**Background**

A rental firm places coffee points in offices, at fairs and in shopping centres. Its units change site every few weeks, are restocked by changing crews and get knocked about. It wants an unattended, enclosed coffee kiosk in which a six-axis robotic arm makes the drink in view of the customer.

**Goals**

- Serve hot, iced, milk and syrup drinks with a picture printed on the foam and a lid on top. The paper cup holds 350 ml: mouth 90 mm, foot 60 mm, height 108 mm.
- Hold cups, lids and water for 80 drinks between refills.
- The arm carries 3 kg at a tool face to ISO 9409-1-50-4-M6.
- Build 200 a year at no more than €35,000 each.

**Constraints**

- Room on site: 2.0 m wide, 2.0 m deep and 2.4 m high over everything that sticks out. Crews have a further 0.9 m at each side and 0.7 m behind for servicing.
- Dry mass at most 900 kg. One crew rolls it into place on a level floor, and it then stands firm.
- One 230 V, 50 Hz, 32 A supply; rated load 4.6 kW. There is no water or drain connection; water comes in 19 L bottles.
- Indoor use, with insects about and daily wet cleaning. If all the stored fresh water leaks, none may reach the site's floor.
- Customers order and collect between 650 and 1,100 mm above the floor, and can never touch the moving arm. A powered guard may push with 75 N at most (ISO 14120).
- An open service door survives a 150 N bump at its free edge. The surround of the order screen takes a customer leaning on it with 200 N.

## Design

**One arm, everything within its reach**

The brief gives me a cell that people surround, so I start with what the arm must touch: cups, syrup, ice, coffee, printer, lids and the handover. Set in a straight row, these machines take about 1.6 m; the end ones then lie at the arm's full stretch, or the arm needs a track as a seventh axis. Set round the arm, the cup stops lie within 690 mm of its base axis and the lids at 743 mm. The ring wins: no track to buy or to clean.

The arm bolts to a 12 mm steel plate under two rails of the frame. Its foot passes through a hole in the worktop, so arm loads stay out of the sheet. The worktop is stainless 304, folded up at the sides and back for wet cleaning.

**Getting the cup down to the customer**

Bottles, refrigerator and waste bin stand under the worktop, which puts its top at 1,068 mm. A cup handed over there would reach 1,176 mm, above the limit, and would open the arm's space to a hand. So a screw lift lowers the cup 329 mm, to 739 mm, behind a shutter. While the shutter is open, a coded switch holds the arm and this lift in their safe stops. The platform lands on a fixed steel rest, so a hand pressing on it does not load the screw.

Shutter, cup and lids all use one kind of Tr8 x 4 screw lift, longer for the lids, rated at 60 N and meant to stall at 75 N. The shutter runs in its own grooved HDPE guides. Its lift only carries a pin in a slot, so lift and guides need not line up exactly.

To let go of a cup, the fork sinks until its top is 24 mm above the cup's foot. There the cup is 66 mm wide and passes the fork's 72 mm gap with 3 mm a side.

**The arm's joints**

A bought arm would take a large share of €35,000, so I build one from a single joint layout in three sizes. Each has a frameless motor, a strain-wave reducer, a crossed-roller bearing and a spring-applied brake.

The shoulder sees the worst load. Stretched level, 3 kg at 0.66 m gives 19.5 N m. The links and the tool flange, at an estimated 3.9, 2.3, 1.3, 1.3 and 0.4 kg on levers of 0.14, 0.44, 0.51, 0.59 and 0.62 m, add 32 N m. That makes 51 N m against 52 rated and 107 peak.

| Joint | Needs, N m | Rated / peak, N m |
|---|---|---|
| Base | no gravity load, upright axis | 52 / 107 |
| Shoulder | 51 | 52 / 107 |
| Elbow | 23 | 31 / 70 |
| Wrist 1 | 6 | 10 / 36 |
| Wrist 2 | 3, with the load at the flange | 10 / 36 |
| Wrist 3 | only what hangs off its axis | 10 / 36 |

The motor turns 101 times for each turn of the joint. At 52 N m and 210°/s the shoulder delivers 190 W. The reducer loses about a quarter of what it is fed, so this takes all of the 250 W motor. Its 0.8 N m brake holds 0.8 x 101 = 81 N m.

The joint housings are A356 sand castings with 4 mm walls, milled at their seats. We need 1,200 a year from four patterns; a die for each would not pay back, and milling a hollow tee from solid wastes most of the block. Link tubes, flanges and motor housings are turned 6061. Power and CAN leads run through a 9 mm bore in every joint and part at a keyed plug, so a joint can be changed without rewiring the arm.

**A cabinet that travels**

The frame is welded S235 tube, 40 x 40 x 2, with 3 mm walls over the casters. Bolted aluminium profile would need no weld jig, but its corners need checking after every move and the profile costs more. Steel serves the price. Skins are 2 mm DC01, laser cut, folded, rolled at the corners and powder coated, with no press tools. A 2 mm gap with packers and foam tape takes up the weldment's tolerance.

The window wraps both front corners in one piece, because corner posts would stand in the view. In 8 mm acrylic it weighs about 20 kg (2.39 x 0.89 m); glass of that thickness would weigh 43 kg. It floats in rubber channels with 3 mm to grow at the top.

Four side doors give access to stock and machines. Each is a 1.5 mm pan on a frame of 20 mm tube, stopped at 95° by a slotted stay. A 150 N bump at the free edge acts 0.63 m beyond the stay's pin. The top tube alone (583 mm³ with its rounded corners) then sees about 161 MPa, below S235's 235.

**Water, stock and heat**

Two bottles would fill 80 cups. I fit four, 76 L, to leave water for ice and rinsing. With the 5 L tank that is 81 L, so the floor is a welded tray with a 45 mm rim: 1.60 x 1.36 m holds about 95 L. A leak sensor in it cuts pumps and machines.

A turret of four tubes takes a stack of 25 cups in each, loaded through an opening in the ceiling. A steel tube with one side open for the lift's arm holds 150 lids. A silicone lip keeps the second lid back while the gripper takes the first.

The ice maker would heat the closed chamber, so its condenser breathes through the rear wall by two foam ducts. All vents have insect mesh.

Coffee machine, ice maker, printer, refrigerator, screens, gripper and switchgear are bought. The switchgear sits in a closed steel box with its own locked door in the rear wall, closed off from the stock.

**Building and servicing it**

1. Weld and coat the frame with its floor tray.
2. Fit casters, plinths and electrical box, then worktop, ceiling, roof and doors.
3. Fit the lifts and the lid magazine.
4. Lift in the arm as one tested unit, on two dowels and four M6 screws, then add the tool.
5. Fit cup station and machines.
6. Close with window, front, sides and rear wall; the light strip goes on last.

For service, a key keeps power on with the doors open. The arm then moves only while the pendant's enabling switch is held.

**Check against the brief**

- Drinks and cup: met in layout; the fork, dropper and lid lip suit the given cup. Lidding is to be tested.
- 80 drinks: met, with 100 cups, 150 lids and 76 L for 28 L of drinks. The 1 kg bean hopper gives 12.5 g a drink, so strong coffees empty it sooner.
- No drain connection: waste runs to a 50 L bin, which allows 0.62 L a drink over 80 drinks. Rinsing must be worked out against that before release.
- 3 kg payload: not shown at the tool face, with only about 1 N m in hand at the shoulder on estimated link masses. These must be worked out from the model, and the links lightened if they come out heavier. A 3 kg load centred more than a few centimetres beyond the flange exceeds the rated torque at full stretch. To be tested.
- Tool face: met, with four M6 on a 50 mm circle, a 31.5 mm centring bore and a 6 mm dowel.
- €35,000: not costed. Own arm, steel tube, folded sheet and sand castings serve it; a priced parts list with assembly hours must show it.
- Size: met, within 2.0 x 2.0 x 2.4 m. 1,746 mm wide from stop button to latch, about 1,800 mm deep from console to rear latch, 2,175 mm high at the antenna.
- Service room: met. Side doors swing out 786 mm of 900, the rear door 590 mm of 700.
- Mass: met. I budget 700 kg, but my running total is nearer 770; to be weighed.
- Rolling and standing: the push that rolls 770 kg is still to be worked out. Standing is met while all four levelling casters bear: a 200 N lean at 0.99 m tips with 198 N m, against 770 x 9.81 x 0.43 = 3,248 N m. Filled to about 910 kg, it puts some 230 kg on each on average. Rocking on two diagonal ones it would put 455 kg on each, so crews must level it before they fill it. As a crew may forget, a 400 kg caster would not do, and I fit a 750 kg size with 75 mm wheels. By my estimate machines and stock put the centre of gravity 0.1 m behind the middle. The two rear casters then carry 910 x 0.63 / 1.06 = 541 kg together, and no single one can carry more than that.
- Supply: met on paper, with the arm held to 750 W. At its supply's full 960 W the loads alone would add up to 4.6 kW (3,285 W mains, 960 W at 48 V, about 350 W at 24 V), and losses in the two supplies would make that 4,741 W. So the arm controller is set to draw 750 W at most, peaks included, and both supplies are ordered at 90% efficiency or better: 3,285 + (750 + 350) / 0.9 = 4,507 W. The limit may slow the arm when several joints hurry at once. Draw at the plug is to be measured, well inside 32 A.
- Leak: the tray's volume suffices, 95 L for 81 L; the tightness of its welds is to be tested.
- Insects and wet cleaning: meshes, seals and trays are in place; to be tested.
- Reach: met, between 650 and 1,100 mm. Cups stand at 739 mm, and the order console ends at 990 mm.
- Guarding: shutter and side doors are interlocked; stopping times are to be tested.
- 75 N: not shown. The motor's 0.13 N m on a 4 mm lead gives 204 N before friction, so a screw that passes over 37% exceeds the limit, as a greased one can. The driver's current must be lowered until the shutter stays under 75 N both ways; to be tested on each unit.
- Door bump: the top tube holds by the sum above; the whole door with its stay is to be tested.
- 200 N lean: 200 N x 0.18 m gives 36 N m, about 5 MPa in the two tubes behind the front skin. Their bond, and the bare skin between their ends and the frame, are to be tested.

One more weak spot remains: the 2 mm floor under the refrigerator spans 490 mm between rails and will sag by some millimetres. That stays open: a further cross rail must go under the plinths' front legs, which leaves the floor in one tight piece.

design.py (build123d, millimetres) builds the pieces and their assembly, and ends with product, the parts list, where each made piece names the folder of its shop programs. Its other words: bodies: what moves as one, the first standing still; joins: how the copies of a body hold; joints: a tree, each at 0 in the pose drawn; stops: copies that meet at the end of a range; loops: pins that close a linkage; couples: gears, screws, belts and cables; cables: drawn only; order: each copy with the way it comes from, and how far; show: about six seconds of the product at work; bends: pressed aside as the other moves; yearly: how many are made in a year; spec: the ratings, loads, sizes and flows of such a product; drives: what moves each axis; tools: tool points with their payload. Part 1 of 6:

FILE: design.py
"""Enclosed coffee kiosk with a six-axis collaborative arm, cup and lid magazines, a foam printer and a pickup lift."""

import math
from collections import defaultdict
from dataclasses import dataclass

from build123d import *


# Cabinet
WIDTH, DEPTH, HEIGHT = 1700, 1600, 2164
CLEARANCE = 135
FRONT_R, REAR_R = 250, 80
SKIN = 2
EDGE_BREAK = 0.3  # on all cut edges of skins, fascia and roof, which are drawn square
SIDE_X, FRONT_Y, REAR_Y = WIDTH / 2, -DEPTH / 2, DEPTH / 2
FRONT_SEAM, REAR_SEAM, SEAM_GAP = -520, 700, 0.4
RETURN_FLANGE, REAR_FLANGE = 36, 114
SILL_Z, LINTEL_Z = 1085, 1930
WINDOW_END, WINDOW_R = -360, 80
PANE, PANE_LAP, GLAZING_WALL, GLAZING_H, GLAZING_ROOM = 8, 25, 3, 17, 3  # the pane floats in four rubber channels, with room to grow at the top
CLIP_REACH, CLIPS_X, CLIPS_Y = 40, (-560, -200, 200, 560), -450
FIT_GAP, TAPE_W, TAPE_L = 2, 25, 800  # between the welded frame and the skins: foam tape and packers take up its tolerance
BORDER_W, BORDER_T, BORDER_BEAD, BEAD_SEAM = 50, 14, 22, 2
BORDER_SCREW_Z, BORDER_FEED = 1055, (-322, 1180)
LINING_T, LINING_END = 0.6, 664

# Frame of 40 x 40 steel tube
TUBE, TUBE_WALL, CASTER_RAIL_WALL = 40, 2, 3
RING_INSET = SKIN + FIT_GAP + TUBE / 2
RING_X, RING_Y = SIDE_X - RING_INSET, FRONT_Y + RING_INSET
RING_R = FRONT_R - RING_INSET
RING_END = 720
BASE_Z, WAIST_Z, HEAD_Z, ROOF_Z = CLEARANCE + SKIN, 1026, 1970, HEIGHT - 2 * SKIN - FIT_GAP - TUBE
RAIL_LENGTH = 2 * RING_X - TUBE
REAR_RAIL_Y, SCREEN_RAIL_Y, DECK_RAIL_Y, PLINTH_RAIL_Y = 700, 175, 250, 190
RAIL_HOLES = (-650, -250, 250, 650)
FRONT_POST_Y, REAR_POST_Y = -240, 640
FRONT_SCREWS_X, SIDE_SCREWS_Y, LEG_SCREW_Y = (-500, 0, 500), (-440, 100, 560), -535
PILOT, PILOT_CLEAR = 3.8, 5.5
SMALL_PILOT, SMALL_CLEAR = 2.8, 4
CASTER_X, CASTER_Y, CASTER_BOLTS, CASTER_PLATE, CASTER_TOP = 570, 530, 80, 10, 6
FLOOR_Z = BASE_Z + TUBE + SKIN
DECK_UNDER = WAIST_Z + TUBE
DECK_Z = DECK_UNDER + SKIN
DECK_X, UPSTAND, UPSTAND_ENDS = RAIL_LENGTH / 2 - 4, 20, (750, 745)
CEILING_T = 1.5
CEILING_Z = HEAD_Z - CEILING_T
CEILING_RIM_X, CEILING_RIM_Y = (-510, -150, 150, 510), -400  # screws into the head ring, along the window
LOADING_X, LOADING_Y = (-DECK_X, -545), (-285, 130)  # the ceiling is open over all four cup tubes
TRAY_INSET, TRAY_END, TRAY_H, STUD_L = 48, 606, 45, 14  # the floor's rim holds 95 L; bottles and tank hold 81

# Doors
DOOR_FRONT, DOOR_REAR = -203, 603
UPPER_DOOR_Z, LOWER_DOOR_Z = (1075, 1960), (322, 1016)
UPPER_LATCH_Z, LOWER_LATCH_Z, LATCH_INSET = 1486, 706, 33
DOOR_GAP = 3
BOX_DOOR_W, BOX_DOOR_Z, BOX_LATCH_Z = 610, (246, 940), 600  # in the rear wall, before the switchgear
DOOR_T, DOOR_TUBE, DOOR_WALL = 1.5, 20, 1.5  # a pan on a mitred frame of square tube
PIVOT_INSET, PIVOT_ROOM, HINGE_FLANGE = 10, 6, 11  # the frame ends short of the pivot screws
DOOR_DEPTH = DOOR_T + DOOR_TUBE
REBATE_T, REBATE_LAP, SILL_DROP = 3, 15, 10  # each door shuts on a rebate that runs all round
DOOR_SEAL_W, DOOR_SEAL_FREE, DOOR_SEAL_SHUT = 10, 9, 6.5
DOOR_STOP_L, DOOR_STOP_INSET = 40, 45  # square blocks on the rebate, under the corners of the latch's edge, take a lean off the seal
REBATE_FACE = PIVOT_INSET - DOOR_DEPTH - DOOR_SEAL_SHUT
SILL_RAIL_Z = LOWER_DOOR_Z[0] - SILL_DROP - TUBE
LUG_T, LUG_GAP, TOP_LUG_GAP = 5, 1.6, 4
LATCH_SCREWS, LATCH_PLAY, SENSOR_INSET, SENSOR_GUSSET, SENSOR_GAP = 110, 0.3, 42, 76, 3
SWITCH_L, TAG_D, TAG_T = 38, 16, 3  # coded guard switches and their tags
DOOR_SWING, DOOR_STUD, SHOULDER_L, TOP_SHOULDER_L = 95, -80, 4, 8
BOSS_D, STAY_W, STAY_T, STAY_SLOT = 14, 16, 3, 6.4
STAY_DOOR, STAY_FRAME = ((REBATE_FACE - REBATE_T - BOSS_D / 2, y) for y in (-170, -340))  # the stay's two pins, from the pivot
FRAME_BOSS = HEAD_Z - UPPER_DOOR_Z[1] + DOOR_DEPTH + LUG_T

# Console, contactless reader and hatch
CONSOLE_X, CONSOLE_W = -315, 468
CONSOLE_SIDE = ((0, 990), (-48, 990), (-184, 818), (-176, 788), (0, 772))
CONSOLE_T, CONSOLE_R, CHEEK_T, CHEEK_R = 1.5, 8, 8, 5
CONSOLE_SCREWS = [(x, z) for x in (-200, 200) for z in (800, 960)]
CHEEK_SCREWS_Z = (800, 960)  # from behind, into each cheek's edge
CONSOLE_HOLE_Z, CONSOLE_BACK, STIFFENERS_X = 880, 5, (-155, 155)
UNIT_DEPTH, UNIT_LAP, UNIT_LEAD = 22, 6, (0, -9.5)
CLAMP_W, CLAMP_T, CLAMP_INSET, CLAMP_REACH = 14, 3, 6, 12  # angles that clamp the console's units from inside
TOUCH_AT, SCANNER_AT, CARD_AT = (-68, 0), (136, 72), (165, -44)
TOUCH_SIZE, SCANNER_SIZE, CARD_SIZE = (312, 186), (36, 36), (98, 96)
READER_X, READER_Z, READER_W, READER_H = 32, 934, 90, 104
READER_SCREWS = [(0, -34), (0, 34)]  # from behind, through the base into the head
HATCH_X, HATCH_Z = 395, 855
BEZEL, LINER, MOUTH = (296, 300, 30), (248, 264, 18), (212, 232, 8)
BEZEL_T, BEZEL_R = 10, 4
BEZEL_SCREWS = [(x, z) for x in (-136, 136) for z in (-100, 100)]

# Screw lifts for the cup, the shutter and the lids
LIFT_T, LIFT_W, LIFT_H, LID_LIFT_H, LIFT_REACH = 3, 60, 403, 678, 60
LIFT_MOTOR_L, LIFT_FORCE, LIFT_STALL = 25, 60, 75  # the motor stalls at what ISO 14120 allows on a powered guard
LEAD_Y, LEAD = -33, 4
LIFT_TOP, LIFT_FOOT = -29, 30  # the carriage's ends of travel, from the column's top and from its foot
CARRIAGE_H, BRACKET_W, BRACKET_REACH, BRACKET_DROP = 13, 44, 95, 72
PLATFORM_ARM_W, PLATFORM_ARM_T, PLATFORM_ARM_DROP = 30, 5, 60
LIFT_HANGERS = [(x, -36) for x in (-20, 20)]
RAIL_ENDS, RAIL_SCREW_ENDS, RAIL_SCREW_PITCH = (10, 11), (51, 27), 100
CARRIAGE_SCREWS = [(x, z) for x in (-10, 10) for z in (-7.5, 7.5)]
MOTOR_SCREWS = [(x, LEAD_Y + y) for x in (-15.5, 15.5) for y in (-15.5, 15.5)]
LOAD_SCREWS_Z = (-39, -52)
HOME_SENSOR_X = 10.5
DRIVE_PIN, DRIVE_PIN_Z, DRIVE_SLOT, DRIVE_FLOAT = (6, 20), -63, (16.4, 6.4), 8  # the shutter's pin floats 5 sideways and 8 to and fro in its lift's slot
PLATFORM_Y, PLATFORM_T, PLATFORM_D, PUSHER_D = -175, 6, 106, 88
PICKUP_AT, LIDS_AT = (HATCH_X, -685), (-650, 140)
LID_STACK_DROP, LID_TUBE_D, LID_TUBE_L, LID_TUBE_T, LID_TUBE_ARC = 612, 99, 750, 1.5, 310
LIDS, LID_PITCH, LID_T, LID_CROWN, LID_RIM = 150, 4, 0.4, 10, 92  # each lid stands with its skirt on the one below
LID_STACK_H = LID_CROWN + (LIDS - 1) * LID_PITCH
LID_MOUTH, LID_PICK = 64, 80  # the tube's rim and the top lid's crown, over the worktop
STEADY_W, STEADY_NECK, STEADY_PLAY = 72, 34, 1  # the lid column's foot reaches into the tube
STRIPPER_BORE, STRIPPER_T, LID_SENSOR_R = 90.5, 1, 92  # the lip overlaps the lids' 92 rim
COLLAR_D, COLLAR_T, COLLAR_SCREW_R = 140, 3, 62
BAY_W, BAY_FRONT, BAY_REAR, BAY_FLOOR = 244, -783, -616, 700
BAY_SENSORS = ((-766, 940), (PICKUP_AT[1], 800))  # for a hand under the mouth's upper edge, and for the cup
BAY_LIP, SAFETY_EDGE, SHUTTER_TAG, SWITCH_DROP, SWITCH_OUT = 24, (222, 8, 20), 70, 24, 12
SERVE_DROP = DECK_Z - HATCH_Z + MOUTH[1] / 2
STEM_D, PUSHER_STEM, PLATFORM_REST = 20, 72, DECK_Z - SERVE_DROP - PLATFORM_T - PLATFORM_ARM_T - BAY_FLOOR - SKIN
BAY_HANGERS = [(x, y) for x in (-138, 138) for y in (-735, -645)]
GUIDE_Z, GUIDE_T, GUIDE_LIP, GUIDE_PLAY = (430, 1000), 10, 2.5, 0.5
SHUTTER_Y, SHUTTER_W = FRONT_Y + SKIN + GUIDE_LIP + GUIDE_PLAY, 236
SHUTTER_LIFT_Y = SHUTTER_Y + SKIN + DRIVE_FLOAT + BRACKET_REACH

# Stations on the worktop
STATION_X, STATION_Y = (-797, -495), (-300, 30)
STATION_HEAD, STATION_TOP, STATION_T, STATION_PLATE = 1295, 1430, 1.5, 10
STATION_TOE, STATION_THROAT = -650, -702
STATION_SCREWS_Y = (-275, 5)
TURRET_AT, TURRET_R, TURRET_TOP, CUP_TUBE_D = (-680, -150), 75, 1870, 100
TURRET_GAP, TURRET_DISC, CUP_TUBE_WALL = 0.5, 5, 3
DROPPER_AT = (TURRET_AT[0] + TURRET_R, TURRET_AT[1])
DROPPER_SCREWS = [(0, y) for y in (-58, 58)]
PRINTER_AT, PRINTER_SIZE = (599, -165), (342, 270, 352)
RINSER_AT, SERVED_CUP_AT = (-400, -220), (41, -560)
SCREEN_Y, SCREEN_Z, SCREEN_SIZE = 100, 1758, (716, 50, 411)
CAMERA_AT = (700, -270)
ICE_AT, COFFEE_AT, COFFEE_TURN = (-70, 484), (512, 390), -30
PRINTER_SCREWS = [(x, y) for x in (-100, 100) for y in (-100, 100)]
APPLIANCE_SCREWS = [(x, y) for x in (-70, 70) for y in (-60, 160)]
SYRUP_AT, SYRUP_TURN, SYRUP_HEAD, SYRUP_REACH = (-480, 272), 131, 255, 120
DOSER_AT = (100, 60)
STOP_AT, RESET_AT, MODE_AT = (-440, 900), (-370, 900), (-300, 900)  # outside, on the left wall
PENDANT_Z, PENDANT_SIZE, POT_MAGNET = 740, (150, 60, 40), (25, 7)  # inside the lower left door
ANTENNA_AT = (135, 620)
GROMMET_HOLE, PLUG_RECESS = 40, 12
CUP_MOUTH, CUP_FOOT, CUP_H = 90, 60, 108

# Under the worktop and on the rear wall
PANEL_X, PANEL_W, PANEL_TOP = -420, 620, WAIST_Z - FIT_GAP
PANEL_Y, BOX_COLLAR, BOX_COLLAR_W = 612, 30, 16  # the box opens to the rear, behind the floor's rim
BOX_DEPTH = REAR_Y - PIVOT_INSET + REBATE_FACE - REBATE_T - PANEL_Y
ENTRY_Z, ENTRY_SIZE, ENTRY_PITCH = 952, (570, 38), (23, 10)
DIN_Z, DIN_LENGTH, DIN_SCREWS = (850, 680, 515), 540, (-250, 250)
STATION_BOARD, STATION_BOARD_Z = (156, 80), 380
STATION_BOARD_HOLES = [(x, y) for x in (-73, 73) for y in (-35, 35)]
OUTPUT_PORTS, INPUT_PORTS = [(10.5 * (k - 5.5), 34) for k in range(12)], [(11.5 * (k - 4), -34) for k in range(9)]
SUPPLY_PORT, CAN_PORT, STEP_PORTS = (-70, 0), (72, 20), [(72, 6 - 12 * k) for k in range(3)]
LOOP_Y, RISER_X, LANE_Y, WORKTOP_GAP = PANEL_Y + 141, 232, 570, DECK_X + 2  # cables run between the gear and its door, then under the worktop
HANGERS_X, HANGER_W, HANGER_T, HANGER_DROP = (-90, 290), 20, 3, 93
PANEL_EARTH, FRAME_EARTH = (-635, 380), (-50, WAIST_Z + TUBE / 2)
GLAND_AT, PUMP_AT, BOOSTER_AT, TANK_AT, VALVE_AT = (-165, 650), (120, 330), (240, 538), (60, 495), (250, 430)
TANK_SIZE, OVERFLOW_Z, OVERFLOW_D, LEAK_AT, TRAY_DRAIN_AT = (150, 200, 190), 170, 16, (-70, 440), (700, -400)
FRIDGE_AT, FRIDGE_SIZE, BIN_AT, BIN_SIZE = (580, 20), (400, 400, 500), (560, 394), (400, 340, 400)
MILK_PROBE, MILK_PROBE_Z = (6, 100), 300
PLINTH_X, PLINTH_L, SUPPLY_PLINTH_X, SUPPLY_PLINTH_L = 560, 440, -515, 560
PLINTH_W, PLINTH_H, PLINTH_T = 380, 161, 3
PLINTH_TOP = FLOOR_Z + PLINTH_H
BOTTLES = [(x, y) for y in (435, -50) for x in (-660, -385)]
CANISTER_SIZE, CANISTER_X, CANISTER_Y, SHELF_L, SHELF_H = (240, 98, 230), (-672, -425), 245, 490, 300
CANISTERS = [(x, CANISTER_Y, PLINTH_TOP + z) for z in (0, SHELF_H) for x in CANISTER_X]
CHUTE_D, CHUTE_L, CHUTE_MOUTH = 88.9, 300, 80
SPOUTS, SPOUT_L, WASTE_SENSOR_AT = [(-80, 55), (-80, -55)], 24, (100, 0)  # from the chute; spouts and chute end 26 over the bin's rim
FANS, FAN_HOLE, FAN_GUARD = ((500, 800), (500, 1820)), 112, 5
ICE_VENTS, CHAMBER_VENT, BAY_VENT = [(ICE_AT[0], z) for z in (1230, 1630)], (-560, 1260), (130, 420)
VENT_SLOTS, MESH_SIZE, MESH_T, DUCT_W, ICE_SIZE = (3, 16), (316, 250), 0.5, 14, (340, 608, 708)
FAN_SCREWS = [(x, z) for x in (-52.5, 52.5) for z in (-52.5, 52.5)]

# Arm
ARM_AT = (0, -220)
ARM_RAILS_Y, ARM_PLATE = (ARM_AT[1] - 100, ARM_AT[1] + 100), 12
SHOULDER_HEIGHT, SHOULDER_OFFSET, UPPER_ARM, ELBOW_OFFSET, FOREARM, WRIST_OFFSET, FLANGE_OFFSET = 140.2, 134.2, 284, 111, 230, 106, 102.6
BASE_TURN, UPPER_ARM_RISE, FOREARM_FALL, TOOL_TURN = 118, 50, 26, 131
FOOT_D, FOOT_T, FOOT_PCD, FOOT_DOWELS = 150, 12, 132, ((10, 60), (10, -60))  # a key passes the first joint on its way to the screws
FOOT_PIN, FOOT_PIN_DEPTH, FOOT_SLOT, FOOT_LEAD_IN = 5, 6, (7, 5.02), 0.5  # one dowel places the foot by a reamed hole, the other clocks it by a slot that points at the first
WELL_D, COVER_D, COVER_SCREW_R, COVER_GASKET = FOOT_D + 6, 196, 88, 2  # the worktop's hole for the foot, and its cover
WALL, CAP_H, CAP_WALL = 4, 14, 2.2
JOINT_GAP, SPIGOT, BAND_W, BAND_T = 3, 10, 11, 2.4
SPIGOT_PLAY, BAND_STRETCH = 0.08, 0.021
NECK_PIN, NECK_PIN_L, NOTCH_W, NOTCH_DEPTH = 3, 8, 3.04, 7  # a dowel in each spigot, and its notch in the socket
CAST_STOCK, LINK_BORE, THROUGH_D, THROUGH_WALL = 1.5, 56, 11, 1
REAR_SEAT, FRONT_SEAT, WAVE_SPRING = 24.02, 26.01, 1.2  # H7 seats: the 6802 is bonded against its shoulder, the 6803 slides under a wave spring
DISC_D, DISC_T, DISC_HUB, DISC_GAP = 30, 1.2, 5, 1.3  # encoder discs; the gap to the board is a chip of 0.9 and 0.4 of air
TUBE_LIP, BUSH_PLAY = 0.8, 0.2
STACK_R, BOARD_D, BOARD_HOLE, BOARD_T, BOARD_GAP = 22, 56, 13, 1.6, 10
STACK_SOCKET, STACK_PIN = 4.5, 3  # the stacking header's body fills the rest of the gap, and its pins go this deep into the socket
SHAFT_SEATS = (16.03, 17.01, 15.01)  # ground: wave generator, 6803 and 6802
LEAD_R, LEAD_ANGLE, LEAD_HOLE, BOARD_PLUG, POST_HOLE = 21.5, 240, 5, 21.5, 3.2
POWER_POSTS, CAN_PLUGS = ((16, 101), (16, 139)), ((21, 33), (12, 5))  # radius and angle of 48 V and ground, and of CAN to the neck and to the tube
TOOL_PLUG, BRAKE_PLUG, ENCODER_R = (23.8, 120), (23, 0), 11.2
BRIDGE_PITCH, MOTOR_SOCKET, SOCKET_H, LEAD_LOOP = 8.6, (2.5, 17.6), 5, 15  # each half bridge has a socket for the 2 mm plug of its motor lead
BUS_PLUG, BUS_PLUG_R, BUS_LOOP, PLUG_PAD = (12, 22, 6), 12, 20, 3  # the keyed plug pair in each output flange and link tube
TOOL_PCD, TOOL_PILOT, TOOL_FACE, ADAPTER_T = 50, 31.5, 63, 6  # ISO 9409-1-50-4-M6
HOLDER_T, HOLDER_REACH, HOLDER_DROP, HOLDER_BORE, HOLDER_SIDE = 3, 170, 41, 76, 41
HOLDER_GAP, SUNK_FORK = 72, 24  # with the fork's top this far over its foot the cup is 66 across, and passes the gap
GRIPPER_Z, GRIPPER_L, JAW_STROKE, PINION_R = 36, 90, 13, 4
FINGER_W, FINGER_T, FINGER_SPREAD, SLEEVE_WALL = 22, 3, 24, 2
FINGER_REACH, FINGER_DROP, CROWN_GRIP = 78, 51, 7.5  # the tips hang down, and overlap the crown of the top lid only
GRIPPER_W, PAD_D, PAD_W, PAD_T = 30, 66, 36, 3
SLEEVE = (FINGER_W + 2 * SLEEVE_WALL - 0.2, FINGER_T + 2 * SLEEVE_WALL - 0.2, 30)


@dataclass(frozen=True)
class Neck:
    """A socket that takes a spigot, its dowel and six radial screws."""

    outer: float
    bore: float

    spigot = property(lambda n: n.bore - SPIGOT_PLAY)
    band = property(lambda n: round(n.outer * (1 - BAND_STRETCH), 1))


@dataclass(frozen=True)
class Module:
    """One size of joint. Levels run along the axis from the housing's front face, the output toward +z"""

    name: str
    radius: float
    neck: Neck
    reducer: float
    reducer_pcd: float
    spline: float
    spline_pcd: float
    spline_t: float
    bearing_t: float
    generator: float
    stator: float
    stator_bore: float
    stator_l: float
    sleeve: float
    watts: int
    rated: float
    peak: float
    speed: int
    grams: int
    case_screws: int
    spline_screws: int
    case_screw_l: int

    spline_top = -3
    bearing_top = property(lambda m: m.spline_top - m.spline_t)
    hat_top = property(lambda m: m.bearing_top - m.bearing_t)
    plate_top = property(lambda m: m.hat_top - 2.5)
    motor_top = property(lambda m: m.plate_top - 4)
    seat = property(lambda m: m.motor_top - 3)
    seat_under = property(lambda m: m.seat - 9)
    front_bearing = property(lambda m: m.plate_top - 6.5)
    stator_top = property(lambda m: m.motor_top - 4.5)
    stator_under = property(lambda m: m.stator_top - m.stator_l)
    web_top = property(lambda m: m.stator_under - 2)
    web_under = property(lambda m: m.web_top - 6.5)
    control_board = property(lambda m: m.web_under - 19)
    power_board = property(lambda m: m.control_board - BOARD_T - BOARD_GAP)
    tube_end = property(lambda m: m.power_board - BOARD_T - 0.4)
    cap_screw_r = property(lambda m: m.radius - 5.5)


@dataclass(frozen=True)
class Housing:
    """A tee: the barrel holds a module, the neck leaves it along +x, `front` behind the front face."""

    module: Module
    front: float
    length: float
    neck: Neck
    neck_length: float
    neck_root: float

    rear = property(lambda h: CAP_H - h.length)
    socket = property(lambda h: Pos(h.neck_length, 0, -h.front) * Rot(0, 90, 0))


@dataclass(frozen=True)
class Door:
    """Its origin is on the pivot line at half height; +x points out, and the leaf runs along -y."""

    name: str
    width: float
    low: float
    high: float
    latch_z: float

    middle = property(lambda d: (d.low + d.high) / 2)
    half = property(lambda d: (d.high - d.low) / 2)
    front = property(lambda d: PIVOT_INSET - d.width)
    frame_size = property(lambda d: (-PIVOT_ROOM - d.front - DOOR_T, 2 * (d.half - DOOR_T)))
    frame_y = property(lambda d: -PIVOT_ROOM - d.frame_size[0] / 2)


UPPER_DOOR = Door("Upper", DOOR_REAR - DOOR_FRONT, *UPPER_DOOR_Z, UPPER_LATCH_Z)
LOWER_DOOR = Door("Lower", DOOR_REAR - DOOR_FRONT, *LOWER_DOOR_Z, LOWER_LATCH_Z)
BOX_DOOR = Door("Box", BOX_DOOR_W, *BOX_DOOR_Z, BOX_LATCH_Z)
NECK_20, NECK_17, NECK_14 = Neck(99, 90), Neck(83, 75), Neck(72, 64)
SIZE_20 = Module("20", 54, NECK_20, 90, 84, 70, 62, 7.5, 18.5, 51, 70, 42, 22, 76, 250, 52, 107, 210, 810, 12, 16, 35)
SIZE_17 = Module("17", 45, NECK_17, 80, 74, 60, 54, 6.5, 17, 43, 60, 36, 20, 65, 170, 31, 70, 210, 560, 12, 16, 35)
SIZE_14 = Module("14", 39, NECK_14, 70, 64, 50, 44, 6, 15, 35, 50, 30, 16, 55, 110, 10, 36, 360, 410, 8, 8, 30)
SHOULDER_HOUSING = Housing(SIZE_20, 58, 134, NECK_14, 76, 100)
BASE_HOUSING = Housing(SIZE_20, 73, 140, NECK_20, SHOULDER_OFFSET - SHOULDER_HOUSING.front - JOINT_GAP, NECK_20.outer)
ELBOW_HOUSING = Housing(SIZE_17, 58, 118, NECK_14, 60, 82)
WRIST_HOUSING = Housing(SIZE_14, 52, 112, NECK_14, WRIST_OFFSET - 52 - JOINT_GAP, NECK_14.outer)
BASE_H = SHOULDER_HEIGHT - BASE_HOUSING.front - JOINT_GAP
ELBOW_DEPTH, ELBOW_NECK, ELBOW_THROAT = ELBOW_OFFSET - ELBOW_HOUSING.front - JOINT_GAP, 58, 3
ELBOW_SOCKET = Pos(ELBOW_NECK, 0, -ELBOW_DEPTH) * Rot(0, 90, 0)
UPPER_TUBE = UPPER_ARM - SHOULDER_HOUSING.neck_length - ELBOW_HOUSING.neck_length
FOREARM_TUBE = FOREARM - ELBOW_NECK - WRIST_HOUSING.neck_length
CUP_DROP = HOLDER_DROP - HOLDER_T + (HOLDER_BORE - CUP_FOOT) / (CUP_MOUTH - 4 - CUP_FOOT) * (CUP_H - 3)
TOOL_FLANGE_L = FLANGE_OFFSET - WRIST_HOUSING.front - JOINT_GAP

UP = (Align.CENTER, Align.CENTER, Align.MIN)
DOWN = (Align.CENTER, Align.CENTER, Align.MAX)
FLIP = Rot(180, 0, 0)
FACE_FRONT, FACE_REAR, FACE_RIGHT, FACE_LEFT = Rot(90, 0, 0), Rot(-90, 0, 0), Rot(0, 90, 0), Rot(0, -90, 0)


# Sketches and features that many pieces share


def section(*points):
    """Half section to revolve about Z, from corners (radius, z) or (radius, z, chamfer)."""
    corners = []
    for before, point, after in zip(points[-1:] + points[:-1], points, points[1:] + points[:1]):
        here = Vector(point[:2])
        corners += [here + (Vector(p[:2]) - here).normalized() * point[2] for p in (before, after)] if len(point) > 2 else [here]
    with BuildSketch(Plane.XZ) as sketch:
        Polygon(*corners, align=None)
    return sketch.sketch


def ring(inner, outer, low, high, edge=0.0):
    """Half section of a plain ring between two diameters."""
    return section(*[(d / 2, z, edge) if edge else (d / 2, z) for d, z in ((inner, low), (outer, low), (outer, high), (inner, high))])


def folded(plane, points, thickness, radius):
    """Section of a folded sheet whose metal lies left of the line through points; radius is the inside one."""
    line = [Vector(p) for p in points]
    lefts = [Vector(0, 0, 1).cross(b - a).normalized() for a, b in zip(line, line[1:])]
    other = [p + (a + b) * (thickness / (1 + a.dot(b))) for p, a, b in zip(line, lefts[:1] + lefts, lefts + lefts[-1:])]
    with BuildSketch(plane) as sketch:
        Polygon(*line, *other[::-1], align=None)
        for k in range(1, len(line) - 1):
            inner, outer = (other[k], line[k]) if lefts[k - 1].cross(lefts[k]).Z > 0 else (line[k], other[k])
            fillet(sketch.vertices().sort_by_distance(inner)[0], radius)
            fillet(sketch.vertices().sort_by_distance(outer)[0], radius + thickness)
    return sketch.sketch


def rounded(plane, width, height, radius, at=(0, 0)):
    with BuildSketch(plane) as sketch:
        with Locations(at):
            RectangleRounded(width, height, radius)
    return sketch.sketch


def surround(plane, width, height, band, at=(0, 0)):
    """A closed band of that width inside a rectangle."""
    with BuildSketch(plane) as sketch:
        with Locations(at):
            RectangleRounded(width, height, band / 2)
            Rectangle(width - 2 * band, height - 2 * band, mode=Mode.SUBTRACT)
    return sketch.sketch


def frame_at(origin, x, z):
    return Plane(origin, x, z).location


def block(x, y, z, mode=Mode.ADD):
    """A box between two values on each axis."""
    with Locations((min(x), min(y), min(z))):
        Box(abs(x[1] - x[0]), abs(y[1] - y[0]), abs(z[1] - z[0]), align=Align.MIN, mode=mode)


def boss(d, height, places):
    with Locations(*places):
        Cylinder(d / 2, height, align=UP)


def holes(d, depth, places):
    """Each place has its z pointing out of the hole."""
    with Locations(*places):
        Cylinder(d / 2, depth, align=DOWN, mode=Mode.SUBTRACT)


def countersinks(d, places):
    with Locations(*[place * Pos(0, 0, 0.5) for place in places]):
        Cone(1, d / 2 + 0.5, d / 2 - 0.5, align=DOWN, mode=Mode.SUBTRACT)


def on_circle(radius, count, z, start=0.0):
    return [Rot(0, 0, start + 360 * k / count) * Pos(radius, 0, z) for k in range(count)]


def on_level(points, z, about=(0, 0)):
    return [Pos(about[0] + x, about[1] + y, z) for x, y in points]


def on_wall(points, y, facing, about=(0, 0)):
    return [Pos(about[0] + x, y, about[1] + z) * facing for x, z in points]


def flipped(places):
    return [place * FLIP for place in places]


def moved(frame, places):
    return [frame * place for place in places]


def radial_screws(diameter, z):
    return [place * FACE_RIGHT for place in on_circle(diameter / 2, 6, z, 30)]


def neck_screws(neck, socket=Pos()):
    return moved(socket, radial_screws(neck.outer, -SPIGOT / 2))


def neck_pin(neck, z, start=0.0):
    """On a spigot's face, looking out; `start` is a height above that face."""
    return [Pos(neck.spigot / 2 + start, 0, z) * FACE_RIGHT]


def bore_socket(neck, socket=Pos()):
    """Bores a neck for its spigot, notches it for the dowel, and sinks the six M3 screws 0.2 under the band."""
    revolve(socket * section((0, 0), (neck.bore / 2 + 0.5, 0), (neck.bore / 2, -0.5), (neck.bore / 2, -SPIGOT - 0.5), (0, -SPIGOT - 0.5)), Axis(socket), mode=Mode.SUBTRACT)
    with Locations(socket * Pos((neck.bore + neck.outer) / 4, 0, 0)):
        Box(10, NOTCH_W, NOTCH_DEPTH, align=DOWN, mode=Mode.SUBTRACT)
    holes(3.4, 6, neck_screws(neck, socket))
    countersinks(7.1, neck_screws(neck, socket))


# The arm's castings and links


def housing_body(h, stock=0.0):
    """The outside of a joint housing; stock lengthens its three ends."""
    with BuildPart() as body:
        with Locations((0, 0, stock)):
            Cylinder(h.module.radius, 2 * stock - h.rear, align=DOWN)
        neck, root = h.neck.outer / 2, h.neck_root / 2
        taper = [(root, -h.neck_length)] + [(neck, -BAND_W)] * (root > neck)
        revolve(h.socket * section((0, -h.neck_length), *taper, (neck, stock), (0, stock)), Axis(h.socket))
        fillet([e for e in body.edges() if e.geom_type == GeomType.BSPLINE], 3)
    return body.part


def housing_room(h, stock=0.0):
    """What the core leaves free: the barrel with its reducer seat and three cap bosses, and the way into the neck."""
    m = h.module
    with BuildPart() as room:
        neck, root = h.neck.bore / 2 - CAST_STOCK, (h.neck_root - h.neck.outer + h.neck.bore) / 2 - CAST_STOCK
        taper = [(root, -h.neck_length)] + [(neck, -BAND_W)] * (root > neck)
        revolve(h.socket * section((0, -h.neck_length), *taper, (neck, stock), (0, stock)), Axis(h.socket))
        with Locations((0, 0, m.seat_under)):
            Cylinder(m.radius, -m.seat_under, align=UP, mode=Mode.SUBTRACT)
        nose, throat = m.radius - WALL - 1, m.sleeve / 2 - CAST_STOCK
        revolve(section((0, stock), (nose, stock), (nose, m.seat + CAST_STOCK, 2), (throat, m.seat + CAST_STOCK), (throat, m.seat_under),
                        (m.radius - WALL, m.seat_under, 2), (m.radius - WALL, h.rear - stock), (0, h.rear - stock)), Axis.Z)
        holes(10, 8 + stock, on_circle(m.cap_screw_r + 0.3, 3, h.rear + 8, 60))
    return room.part


def reducer_screws(m, z):
    return on_circle(m.reducer_pcd / 2, m.case_screws, z, 180 / m.case_screws)


def cap_screws(m, z):
    return flipped(on_circle(m.cap_screw_r, 3, z, 60))


def make_housing(h):
    m = h.module
    with BuildPart() as housing:
        add(housing_body(h))
        add(housing_room(h), mode=Mode.SUBTRACT)
        seal, nose, pilot = m.radius - 3, m.radius - 3.6, m.sleeve / 2
        revolve(section((0, 0), (seal + 0.5, 0), (seal, -0.5), (seal, -4), (nose, -4), (nose, m.seat), (pilot, m.seat), (pilot, m.seat_under - 0.5), (0, m.seat_under - 0.5)), Axis.Z, mode=Mode.SUBTRACT)
        bore_socket(h.neck, h.socket)
        holes(3, 9, reducer_screws(m, m.seat))
        holes(3, 8, cap_screws(m, h.rear))
    return housing.part


def elbow_body(outer, stock=0.0):
    """The quarter bend from the elbow joint to the forearm: its outside, or its core."""
    first, last = (NECK_17.outer / 2, NECK_14.outer / 2)
    less = (0, 0) if outer else (first - NECK_17.bore / 2 + CAST_STOCK, last - NECK_14.bore / 2 + CAST_STOCK)
    pivot = Pos(first + ELBOW_THROAT, 0, last + ELBOW_THROAT - ELBOW_DEPTH)
    with BuildPart() as bend:
        for k in range(9):
            ease = (1 - math.cos(math.pi * k / 8)) / 2
            radius = first + (last - first) * ease
            with BuildSketch(Plane(pivot * Rot(0, -90 * k / 8, 0) * Pos(-radius - ELBOW_THROAT, 0, 0))):
                Circle(radius - less[0] - (less[1] - less[0]) * ease)
        loft()
        with Locations((0, 0, stock)):
            Cylinder(first - less[0], stock - pivot.position.Z, align=DOWN)
        with Locations(ELBOW_SOCKET * Pos(0, 0, stock) * Rot(0, 0, 180)):
            Cylinder(last - less[1], ELBOW_NECK + stock - pivot.position.X, align=DOWN)
    return bend.part


def make_elbow():
    with BuildPart() as elbow:
        add(elbow_body(True))
        add(elbow_body(False, 1), mode=Mode.SUBTRACT)
        bore_socket(NECK_17)
        bore_socket(NECK_14, ELBOW_SOCKET)
    return elbow.part


def foot_screws(z):
    return on_circle(FOOT_PCD / 2, 4, z, 45)


def make_arm_base():
    top, bore, foot = NECK_20.outer / 2, NECK_20.bore / 2, FOOT_D / 2
    with BuildPart() as base:
        revolve(section((bore - 1, 0, 0.5), (foot, 0, 0.5), (foot, FOOT_T, 0.5), (top + 5, FOOT_T), (top, FOOT_T + 14), (top, BASE_H), (bore - 1, BASE_H)), Axis.Z)
        bore_socket(NECK_20, Pos(0, 0, BASE_H))
        holes(6.6, FOOT_T, foot_screws(FOOT_T))
        with BuildSketch():
            with Locations(FOOT_DOWELS[0]):
                Circle(FOOT_PIN / 2)
            with Locations(FOOT_DOWELS[1]):
                SlotOverall(*FOOT_SLOT, rotation=90)
        extrude(amount=FOOT_PIN_DEPTH, mode=Mode.SUBTRACT)
        chamfer(base.edges(Select.LAST).group_by(Axis.Z)[0], FOOT_LEAD_IN)
    return base.part


def cover_screws(z):
    return on_circle(COVER_SCREW_R, 4, z, 45)


def make_foot_gasket():
    """It hugs the arm's base and lies on the worktop."""
    with BuildPart() as gasket:
        revolve(ring(NECK_20.outer - 0.6, COVER_D, 0, COVER_GASKET), Axis.Z)
        holes(SMALL_CLEAR, COVER_GASKET, cover_screws(COVER_GASKET))
    return gasket.part


def make_foot_cover():
    """One of two halves that press the gasket down."""
    with BuildPart() as cover:
        revolve(ring(NECK_20.outer + 3, COVER_D, 0, SKIN), Axis.Z)
        block((-COVER_D, COVER_D), (-COVER_D, 0.2), (0, SKIN), Mode.SUBTRACT)
        holes(SMALL_CLEAR, SKIN, cover_screws(SKIN)[:2])
    return cover.part


def tube_screws(length):
    return radial_screws(NECK_14.bore, -SPIGOT / 2) + radial_screws(NECK_14.bore, length + SPIGOT / 2)


def tube_pins(length, start=0.0):
    return neck_pin(NECK_14, -SPIGOT / 2, start) + neck_pin(NECK_14, length + SPIGOT / 2, start)


def make_link_tube(length):
    outer, spigot, bore = NECK_14.outer / 2, NECK_14.spigot / 2, LINK_BORE / 2
    with BuildPart() as tube:
        revolve(section((bore, -SPIGOT, 0.5), (spigot, -SPIGOT, 0.5), (spigot, 0), (outer, 0), (outer, length), (spigot, length),
                        (spigot, length + SPIGOT, 0.5), (bore, length + SPIGOT, 0.5)), Axis.Z)
        holes(3, 5, tube_screws(length))
        holes(NECK_PIN, 5, tube_pins(length))
    return tube.part


def make_cap(m):
    with BuildPart() as cap:
        with BuildSketch():
            Circle(m.radius)
        extrude(amount=CAP_H, taper=1.5)
        fillet(cap.edges().sort_by(Axis.Z)[-1], 7)
        offset(amount=-CAP_WALL, openings=cap.faces().sort_by(Axis.Z)[0])
        with BuildPart(mode=Mode.PRIVATE) as bosses:
            with Locations(*on_circle(m.cap_screw_r, 3, 0)):
                Cone(4.8, 5.1, CAP_H, align=UP)
            revolve(section((0, 0), (m.radius - 1, 0), (m.radius - 1.3, CAP_H - 6), (m.radius - 3, CAP_H - 3), (m.radius - 6, CAP_H - 1), (0, CAP_H - 1)), Axis.Z, mode=Mode.INTERSECT)
        add(bosses.part)
        with Locations(*on_circle(m.cap_screw_r, 3, 2.5)):
            Cone(3.1, 3.35, CAP_H, align=UP, mode=Mode.SUBTRACT)
        holes(3.4, 2.5, on_circle(m.cap_screw_r, 3, 2.5))
    return cap.part


def make_band(neck):
    with BuildPart() as band:
        revolve(ring(neck.band, neck.band + 2 * BAND_T, 0, BAND_W), Axis.Z)
    return band.part




def stack_screws(z):
    return flipped(on_circle(STACK_R, 3, z, 60))


def lead_hole(z):
    return flipped(on_circle(LEAD_R, 1, z, LEAD_ANGLE))


def make_motor_housing(m):
    flange, sleeve, bore = m.reducer / 2, m.sleeve / 2 - 0.015, m.stator / 2 + 0.02
    with BuildPart() as cup:
        revolve(section((bore, m.motor_top, 0.5), (flange, m.motor_top, 0.3), (flange, m.seat, 0.5), (sleeve, m.seat), (sleeve, m.web_under, 0.5), (10.75, m.web_under),
                        (10.75, m.web_top - 5), (REAR_SEAT / 2, m.web_top - 5), (REAR_SEAT / 2, m.web_top, 0.3), (bore - 1, m.web_top), (bore - 1, m.stator_under), (bore, m.stator_under)), Axis.Z)
        holes(3.4, 3, reducer_screws(m, m.motor_top))
        holes(3, 6.5, stack_screws(m.web_under))
        holes(LEAD_HOLE, 6.5, lead_hole(m.web_under))
    return cup.part


def make_bearing_plate(m):
    flange, pilot, nose, floor = m.reducer / 2, m.stator / 2, m.generator / 2 - 0.02, m.front_bearing + 5 + WAVE_SPRING
    with BuildPart() as plate:
        revolve(section((11.75, m.plate_top + 1.5), (nose, m.plate_top + 1.5, 0.3), (nose, m.plate_top), (flange, m.plate_top, 0.3), (flange, m.motor_top, 0.3), (pilot, m.motor_top),
                        (pilot, m.front_bearing, 0.5), (FRONT_SEAT / 2, m.front_bearing, 0.3), (FRONT_SEAT / 2, floor), (11.75, floor)), Axis.Z)
        holes(3.4, 4, reducer_screws(m, m.plate_top))
    return plate.part


def shaft_levels(m):
    """Where each of the ground seats begins and ends."""
    top = m.spline_top - 1
    return (top - 10, top), (m.front_bearing, top - 10), (m.web_under - 17.5, m.web_top)


def make_rotor_shaft(m, stock=0.0):
    """Seats from the front: wave generator 16 (pressed), bearing 6803, rotor 20 (bonded), then 15 for bearing 6802, brake hub (bonded) and encoder disc (set screw)."""
    (step, top), _, (end, _) = shaft_levels(m)
    cam, front, rear = (d / 2 + stock for d in SHAFT_SEATS)
    with BuildPart() as shaft:
        revolve(section((6, top), (cam, top, 0.4), (cam, step), (front, step, 0.2), (front, m.front_bearing), (9.75, m.front_bearing), (9.75, m.front_bearing - 0.5),
                        (11.5, m.front_bearing - 0.5), (11.5, m.stator_top), (9.98, m.stator_top), (9.98, m.stator_under, 0.3), (8.75, m.stator_under), (8.75, m.web_top),
                        (rear, m.web_top), (rear, end, 0.4), (6, end)), Axis.Z)
    return shaft.part


def output_screws(m, z):
    return on_circle(m.spline_pcd / 2, m.spline_screws, z)


def make_output_flange(m):
    spigot, collar, hub, pilot = m.neck.spigot / 2, m.neck.outer / 2, m.spline / 2 + 2, m.spline / 2 + 0.02
    top, low, seat, lip = JOINT_GAP + SPIGOT, m.spline_top - 1.5, THROUGH_D / 2 + 0.015, THROUGH_D / 2 - THROUGH_WALL
    with BuildPart() as flange:
        revolve(section((seat, 4 - TUBE_LIP), (seat, m.spline_top, 0.3), (pilot, m.spline_top), (pilot, low, 0.3), (hub, low, 0.5), (hub, 1), (collar, 1), (collar, JOINT_GAP), (spigot, JOINT_GAP),
                        (spigot, top, 0.5), (spigot - 5, top, 0.5), (spigot - 5, 4), (lip, 4, 0.3), (lip, 4 - TUBE_LIP)), Axis.Z)
        holes(3.4, 7, output_screws(m, 4))
        holes(3, 6, radial_screws(m.neck.bore, JOINT_GAP + SPIGOT / 2))
        holes(NECK_PIN, 6, neck_pin(m.neck, JOINT_GAP + SPIGOT / 2))
    return flange.part


def make_through_tube(m):
    with BuildPart() as tube:
        revolve(ring(THROUGH_D - 2 * THROUGH_WALL, THROUGH_D, m.tube_end, 4 - TUBE_LIP), Axis.Z)
    return tube.part


def make_tail_bush():
    """It sits in the power board's middle, and steadies the through tube's end against the pull of the leads; its collar is caught between that board and the output disc's hub."""
    bore, seat, collar = THROUGH_D / 2 + 0.03, BOARD_HOLE / 2 + 0.03, BOARD_GAP - DISC_GAP - DISC_HUB - BUSH_PLAY
    with BuildPart() as bush:
        revolve(section((bore, -BOARD_T - 0.4), (seat, -BOARD_T - 0.4, 0.3), (seat, 0), (seat + 1, 0), (seat + 1, collar), (bore, collar, 0.3)), Axis.Z)
    return bush.part


def make_bus_plug():
    with BuildPart() as plug:
        Box(*BUS_PLUG, align=UP)
        chamfer(plug.edges().filter_by(Axis.Y).group_by(Axis.X)[-1], 1.5)
    return plug.part


def make_plug_pad():
    """Foam, as it lies in a link tube's bore."""
    with BuildPart() as pad:
        Box(*BUS_PLUG[:2], PLUG_PAD, align=UP)
        with Locations(Pos(0, 0, LINK_BORE / 2) * FACE_FRONT):
            Cylinder(LINK_BORE / 2, BUS_PLUG[1], mode=Mode.INTERSECT)
    return pad.part


def make_joint_board(pierced):
    """The motor's leads pass through the control board, and round the power board's edge; that board has a hole under each post, for its screw's tip."""
    with BuildPart() as board:
        revolve(ring(BOARD_HOLE, BOARD_D, 0, BOARD_T), Axis.Z)
        holes(3.2, BOARD_T, on_circle(STACK_R, 3, BOARD_T, 60))
        if pierced:
            holes(LEAD_HOLE, BOARD_T, on_circle(LEAD_R, 1, BOARD_T, -LEAD_ANGLE))
        else:
            holes(POST_HOLE, BOARD_T, [on_circle(radius, 1, BOARD_T, -angle)[0] for radius, angle in POWER_POSTS])
    return board.part


def make_stator(m):
    with BuildPart() as stator:
        revolve(section((m.stator_bore / 2, m.stator_under, 1), (m.stator / 2, m.stator_under, 0.4), (m.stator / 2, m.stator_top, 0.4), (m.stator_bore / 2, m.stator_top, 1)), Axis.Z)
    return stator.part


def make_rotor(m):
    with BuildPart() as rotor:
        revolve(ring(20, m.stator_bore - 0.8, m.stator_under + 1, m.stator_top, 0.3), Axis.Z)
    return rotor.part


def make_flexspline(m):
    bore = m.generator / 2
    with BuildPart() as hat:
        revolve(section((bore, m.plate_top, 0.3), (m.reducer / 2, m.plate_top), (m.reducer / 2, m.hat_top), (m.reducer_pcd / 2 - 3.5, m.hat_top), (m.reducer_pcd / 2 - 3.5, m.hat_top - 1),
                        (bore + 0.6, m.hat_top - 1), (bore + 0.6, m.spline_top - 0.5), (bore, m.spline_top - 0.5)), Axis.Z)
        holes(3.4, 2.5, reducer_screws(m, m.hat_top))
    return hat.part


def make_circular_spline(m):
    with BuildPart() as spline:
        revolve(ring(m.generator + 1.4, m.spline, m.bearing_top, m.spline_top, 0.3), Axis.Z)
        holes(3.4, m.spline_t, output_screws(m, m.spline_top))
    return spline.part


def make_wave_generator(m):
    top = m.spline_top - 1
    with BuildPart() as cam:
        revolve(section((8, top, 0.3), (m.generator / 2 - 0.05, top, 0.3), (m.generator / 2 - 0.05, top - 7, 0.3), (11, top - 7), (11, top - 10), (8, top - 10, 0.3)), Axis.Z)
    return cam.part


def raceway(m, play):
    """The vee in which the crossed rollers run."""
    radius, middle = m.reducer_pcd / 2 - 6 + play, m.bearing_top - m.bearing_t / 2
    return (radius, m.hat_top), (radius, middle - 2.5), (radius + 2.5, middle), (radius, middle + 2.5), (radius, m.bearing_top)


def make_output_bearing_outer(m):
    with BuildPart() as race:
        revolve(section(*raceway(m, 0.05), (m.reducer / 2, m.bearing_top, 0.3), (m.reducer / 2, m.hat_top, 0.3)), Axis.Z)
        holes(3.4, m.bearing_t, reducer_screws(m, m.bearing_top))
    return race.part


def make_output_bearing_inner(m):
    with BuildPart() as race:
        revolve(section(*raceway(m, 0), (m.generator / 2 + 1.2, m.bearing_top), (m.generator / 2 + 1.2, m.hat_top)), Axis.Z)
        holes(3, 9, output_screws(m, m.bearing_top))
    return race.part


def make_seal(m):
    lip, rim = m.spline / 2 + 2, m.radius - 3
    with BuildPart() as seal:
        revolve(section((lip + 1.5, 0), (rim, 0), (rim, -4, 0.3), (rim - 1.5, -4), (rim - 1.5, -1.5), (lip + 2, -1.5), (lip + 0.8, -3), (lip, -3), (lip, -2)), Axis.Z)
    return seal.part


def make_bearing_ring(inner, outer):
    with BuildPart() as race:
        revolve(ring(inner, outer, 0, 5, 0.3), Axis.Z)
    return race.part


def make_brake():
    with BuildPart() as brake:
        revolve(section((10.2, 0), (26, 0), (26, -3), (18.5, -3), (18.5, -12, 0.5), (10.2, -12), (10.2, -5.2), (15.2, -5.2), (15.2, -2.8), (10.2, -2.8)), Axis.Z)
        holes(3.4, 3, stack_screws(-3))
        holes(LEAD_HOLE, 3, lead_hole(-3))
    return brake.part


def make_brake_hub():
    """It stays on the shaft; the brake slides off its flats."""
    with BuildPart() as hub:
        revolve(ring(15.06, 20, -12.5, -1.5, 0.3), Axis.Z)
        block((-9, 9), (-10, 10), (-12.5, -1.5), Mode.INTERSECT)
    return hub.part


def make_brake_disc():
    with BuildPart() as disc:
        with BuildSketch(Plane.XY.offset(-5)):
            Circle(15)
            with BuildSketch(mode=Mode.SUBTRACT):
                Circle(10.02)
                Rectangle(18.04, 21, mode=Mode.INTERSECT)
        extrude(amount=2)
    return disc.part


def make_lead_grommet():
    with BuildPart() as grommet:
        revolve(ring(3.6, LEAD_HOLE - 0.06, -9.5, 0), Axis.Z)
    return grommet.part


def disc_screw(bore):
    return Rot(0, 0, 90) * Pos(bore / 2 + 3, 0, DISC_HUB - 2) * FACE_RIGHT

def make_encoder_ring(bore):
    """The magnet's face is z = 0. Its poles are 1.28 wide, so the field falls to a tenth in each millimetre, and it is backed with steel."""
    inner, hub = bore / 2 + 0.01, bore / 2 + 3
    with BuildPart() as disc:
        revolve(section((inner, 0, 0.3), (DISC_D / 2, 0), (DISC_D / 2, DISC_T), (hub, DISC_T), (hub, DISC_HUB, 0.3), (inner, DISC_HUB, 0.3)), Axis.Z)
        holes(3, 4, [disc_screw(bore)])
    return disc.part


def make_wave_spring():
    with BuildPart() as spring:
        revolve(ring(22, 25.6, 0, WAVE_SPRING + 0.2), Axis.Z)
    return spring.part


def make_standoff(length, stud):
    with BuildPart() as standoff:
        with BuildSketch():
            RegularPolygon(2.5, 6, major_radius=False, rotation=30)
        extrude(amount=length)
        boss(3, stud, [Pos(0, 0, -stud)])
        holes(3, 6, [Pos(0, 0, length)])
    return standoff.part


# Tool flange, cup holder and gripper


def tool_screws(z):
    return on_circle(TOOL_PCD / 2, 4, z, 45)


def tool_dowel(z):
    return [Pos(TOOL_PCD / 2, 0, z)]


TOOL_SOCKET = Pos(0, NECK_14.outer / 2, 24) * FACE_REAR


def make_tool_flange():
    top, outer = TOOL_FLANGE_L, NECK_14.outer / 2
    with BuildPart() as flange:
        revolve(section((31, 0), (outer, 0), (outer, top - 6.5, 2), (TOOL_FACE / 2, top - 6.5), (TOOL_FACE / 2, top, 1), (TOOL_PILOT / 2, top, 1), (TOOL_PILOT / 2, top - 6.2),
                        (10, top - 6.2), (10, top - 11), (31, top - 11)), Axis.Z)
        bore_socket(NECK_14, FLIP)
        holes(6, 11, tool_screws(top) + tool_dowel(top))
        holes(8, 6, [TOOL_SOCKET])
    return flange.part


def make_tool_socket():
    with BuildPart() as socket:
        revolve(section((0, -9), (4, -9), (4, 0), (5.5, 0), (5.5, 3), (4, 3), (4, 9), (2.7, 9), (2.7, 4), (0, 4)), Axis.Z)
    return socket.part


def make_tool_adapter():
    pilot = TOOL_PILOT / 2 - 0.02
    with BuildPart() as adapter:
        revolve(section((10, -5), (pilot, -5, 0.5), (pilot, 0), (TOOL_FACE / 2, 0, 0.5), (TOOL_FACE / 2, ADAPTER_T, 0.5), (10, ADAPTER_T)), Axis.Z)
        holes(6.6, ADAPTER_T, tool_screws(ADAPTER_T))
        holes(6.1, ADAPTER_T, tool_dowel(ADAPTER_T))
    return adapter.part


def gripper_screws(y):
    return on_wall([(x, GRIPPER_Z + z) for x in (-9, 9) for z in (-18, 18)], y, FACE_FRONT)


def make_cup_holder():
    """A fork that the cup hangs in, folded from the plate that also carries the gripper; +x is down."""
    edge = HOLDER_DROP - 2 * HOLDER_T
    with BuildPart() as holder:
        extrude(folded(Plane.XZ.offset(-edge), [(-edge, 0), (HOLDER_DROP, 0), (HOLDER_DROP, 40)], HOLDER_T, HOLDER_T), 2 * edge, dir=(0, -1, 0))
        extrude(folded(Plane.YZ.offset(-20), [(edge - 1, 0), (HOLDER_SIDE, 0), (HOLDER_SIDE, GRIPPER_Z + 30)], HOLDER_T, HOLDER_T), 40, dir=(1, 0, 0))
        with BuildSketch(Plane.YZ.offset(HOLDER_DROP - HOLDER_T)) as fork:
            Polygon((-edge, 40), (edge, 40), (18, 80), (18, HOLDER_REACH), (-18, HOLDER_REACH), (-18, 80), align=None)
            with Locations((0, HOLDER_REACH)):
                Circle(HOLDER_BORE / 2 + 9)
                Circle(HOLDER_BORE / 2, mode=Mode.SUBTRACT)
                Rectangle(HOLDER_GAP, 60, align=(Align.CENTER, Align.MIN), mode=Mode.SUBTRACT)
            fillet(fork.vertices().group_by(Axis.Y)[-1], 2)
        extrude(amount=HOLDER_T)
        holes(6.6, HOLDER_T, tool_screws(HOLDER_T))
        holes(6.2, HOLDER_T, tool_dowel(HOLDER_T))
        holes(3.4, HOLDER_T, gripper_screws(HOLDER_SIDE - HOLDER_T))
    return holder.part


def pad_screws(x):
    return [Pos(x, y, z) * FACE_RIGHT for y in (40, 68) for z in (-11, 11)]


def make_gripper():
    """It points along +y from its mounting face; the jaws run along z in a tee slot."""
    with BuildPart() as gripper:
        extrude(rounded(Plane.XZ, GRIPPER_W, 56, 3), GRIPPER_L, dir=(0, 1, 0))
        block((-8.05, 8.05), (GRIPPER_L - 9.05, GRIPPER_L - 3.95), (-26, 26), Mode.SUBTRACT)
        block((-5.05, 5.05), (GRIPPER_L - 4, GRIPPER_L), (-26, 26), Mode.SUBTRACT)
        block((-9, 9), (GRIPPER_L - 9.05, GRIPPER_L), (-1, 1))
        block((-8.05, 8.05), (GRIPPER_L - 13.1, GRIPPER_L - 9.05), (-26, 26), Mode.SUBTRACT)
        holes(4.1, 12, [Pos(0, GRIPPER_L - 13.1, 0) * FACE_REAR])
        holes(3, 7, moved(Pos(0, 0, -GRIPPER_Z), gripper_screws(0)) + pad_screws(GRIPPER_W / 2))
    return gripper.part


def finger_screws(z):
    return on_level([(0, 6), (0, 14)], z)


def make_jaw():
    with BuildPart() as jaw:
        block((-8, 8), (-9, -4), (-12, 0))
        block((-5, 5), (-4, 1), (-12, 0))
        block((-8, 8), (1, 19), (-8, 0))
        block((PINION_R + 0.1, 8), (-13, -9.1), (-32, 0))
        block((PINION_R + 0.1, 8), (-9.1, -9), (-12, 0))
        holes(3, 8, finger_screws(0))
    return jaw.part


def make_gripper_pinion():
    with BuildPart() as pinion:
        revolve(section((0, -15.9), (2, -15.9), (2, -3.9), (PINION_R, -3.9), (PINION_R, 0), (0, 0)), Axis.Z)
    return pinion.part


def make_finger(hand):
    """hand: 1 or -1, the side of x on which its tip hangs down."""
    with BuildPart() as finger:
        extrude(folded(Plane.YZ, [(1, 0), (27, 0), (47, FINGER_SPREAD), (FINGER_REACH + FINGER_W / 2, FINGER_SPREAD)], FINGER_T, FINGER_T), FINGER_W / 2, both=True)
        holes(3.4, FINGER_T, finger_screws(FINGER_T))
        block((0, hand * (FINGER_DROP - 1)), (FINGER_REACH - FINGER_W / 2, FINGER_REACH + FINGER_W / 2), (FINGER_SPREAD, FINGER_SPREAD + FINGER_T))
    return finger.part


def make_finger_sleeve():
    with BuildPart() as sleeve:
        with BuildSketch(Plane.XZ):
            RectangleRounded(*SLEEVE[:2], SLEEVE_WALL / 2)
            Rectangle(SLEEVE[0] - 2 * SLEEVE_WALL, SLEEVE[1] - 2 * SLEEVE_WALL, mode=Mode.SUBTRACT)
        extrude(amount=-SLEEVE[2])
    return sleeve.part


def make_lid_pad():
    """Under the gripper, between the finger tips: it lies on the lid's crown and presses the lid home all round."""
    top, face, middle = GRIPPER_W / 2, FINGER_DROP - CROWN_GRIP, GRIPPER_L + FINGER_REACH
    slope_end = middle - PAD_D / 2 - 12
    with BuildPart() as pad:
        extrude(folded(Plane.XY, [(top + PAD_T, 30), (top + PAD_T, slope_end - 28), (face, slope_end), (face, middle)], PAD_T, PAD_T), PAD_W / 2, both=True)
        boss(PAD_D, PAD_T, [Pos(face, middle, 0) * FACE_LEFT])
        holes(3.4, PAD_T, pad_screws(top + PAD_T))
    return pad.part


# The welded frame


def tube_section(plane, wall=TUBE_WALL, size=TUBE):
    with BuildSketch(plane) as sketch:
        RectangleRounded(size, size, 2 * wall)
        RectangleRounded(size - 2 * wall, size - 2 * wall, wall, mode=Mode.SUBTRACT)
    return sketch.sketch


def flange_screws(z):
    return on_level([(x, RING_Y) for x in FRONT_SCREWS_X] + [(x, y) for x in (-RING_X, RING_X) for y in SIDE_SCREWS_Y], z)


def border_screws(inset, z):
    return on_wall([(x, z) for x in FRONT_SCREWS_X], FRONT_Y + inset, FACE_FRONT) + [Pos(SIDE_X - inset, LEG_SCREW_Y, z) * FACE_RIGHT, Pos(inset - SIDE_X, LEG_SCREW_Y, z) * FACE_LEFT]


def ceiling_rim_screws(z):
    return on_level([(x, RING_Y) for x in CEILING_RIM_X] + [(x, CEILING_RIM_Y) for x in (-RING_X, RING_X)], z)


EDGE_RING_HOLES = flange_screws(TUBE / 2)
HEAD_RING_HOLES = flipped(ceiling_rim_screws(-TUBE / 2))
WAIST_RING_HOLES = border_screws(SKIN + FIT_GAP, BORDER_SCREW_Z - WAIST_Z - TUBE / 2)


def make_ring(pilots):
    """One length of tube, bent round both front corners."""
    with BuildPart() as hoop:
        with BuildLine() as path:
            FilletPolyline((-RING_X, RING_END), (-RING_X, RING_Y), (RING_X, RING_Y), (RING_X, RING_END), radius=RING_R)
        sweep(tube_section(Plane((-RING_X, RING_END, 0), (1, 0, 0), (0, -1, 0))), path.wire())
        holes(PILOT, 3, pilots)
    return hoop.part


def rail_screws(y, z, columns=RAIL_HOLES):
    return on_level([(x, y) for x in columns], z)


def make_cross_rail():
    with BuildPart() as rail:
        extrude(tube_section(Plane.YZ), RAIL_LENGTH / 2, both=True)
        holes(PILOT, 3, rail_screws(0, TUBE / 2))
    return rail.part


def make_caster_rail():
    with BuildPart() as rail:
        extrude(tube_section(Plane.YZ, CASTER_RAIL_WALL), RAIL_LENGTH / 2, both=True)
    return rail.part


LOWER_POST, UPPER_POST, TOP_POST = WAIST_Z - BASE_Z - TUBE, HEAD_Z - WAIST_Z - TUBE, ROOF_Z - HEAD_Z - TUBE
STIFFENER, STIFFENER_Y = LOWER_POST - 4 * SKIN, FRONT_Y + SKIN + TUBE / 2
SILL_RAIL = REAR_POST_Y - FRONT_POST_Y - TUBE


def make_post(length):
    with BuildPart() as post:
        extrude(tube_section(Plane.XY), length)
    return post.part


def make_cable_hanger():
    """A stirrup under two rails of the waist, to which the cables are tied."""
    with BuildPart() as hanger:
        extrude(folded(Plane.YZ, [(DECK_RAIL_Y, 0), (DECK_RAIL_Y, -HANGER_DROP), (REAR_RAIL_Y, -HANGER_DROP), (REAR_RAIL_Y, 0)], HANGER_T, HANGER_T), HANGER_W / 2, both=True)
    return hanger.part


def caster_bolts(z):
    return on_circle(CASTER_BOLTS / math.sqrt(2), 4, z, 45)


def make_caster_plate():
    with BuildPart() as plate:
        extrude(rounded(Plane.XY, 110, 110, 8), CASTER_PLATE)
        holes(8, CASTER_PLATE, caster_bolts(CASTER_PLATE))
    return plate.part


def make_arm_plate():
    with BuildPart() as plate:
        extrude(rounded(Plane.XY, 260, 220, 10), -ARM_PLATE)
        holes(50, ARM_PLATE, [Pos()])
        holes(6, ARM_PLATE, foot_screws(0))
        holes(FOOT_PIN, ARM_PLATE, on_level(FOOT_DOWELS, 0))
    return plate.part
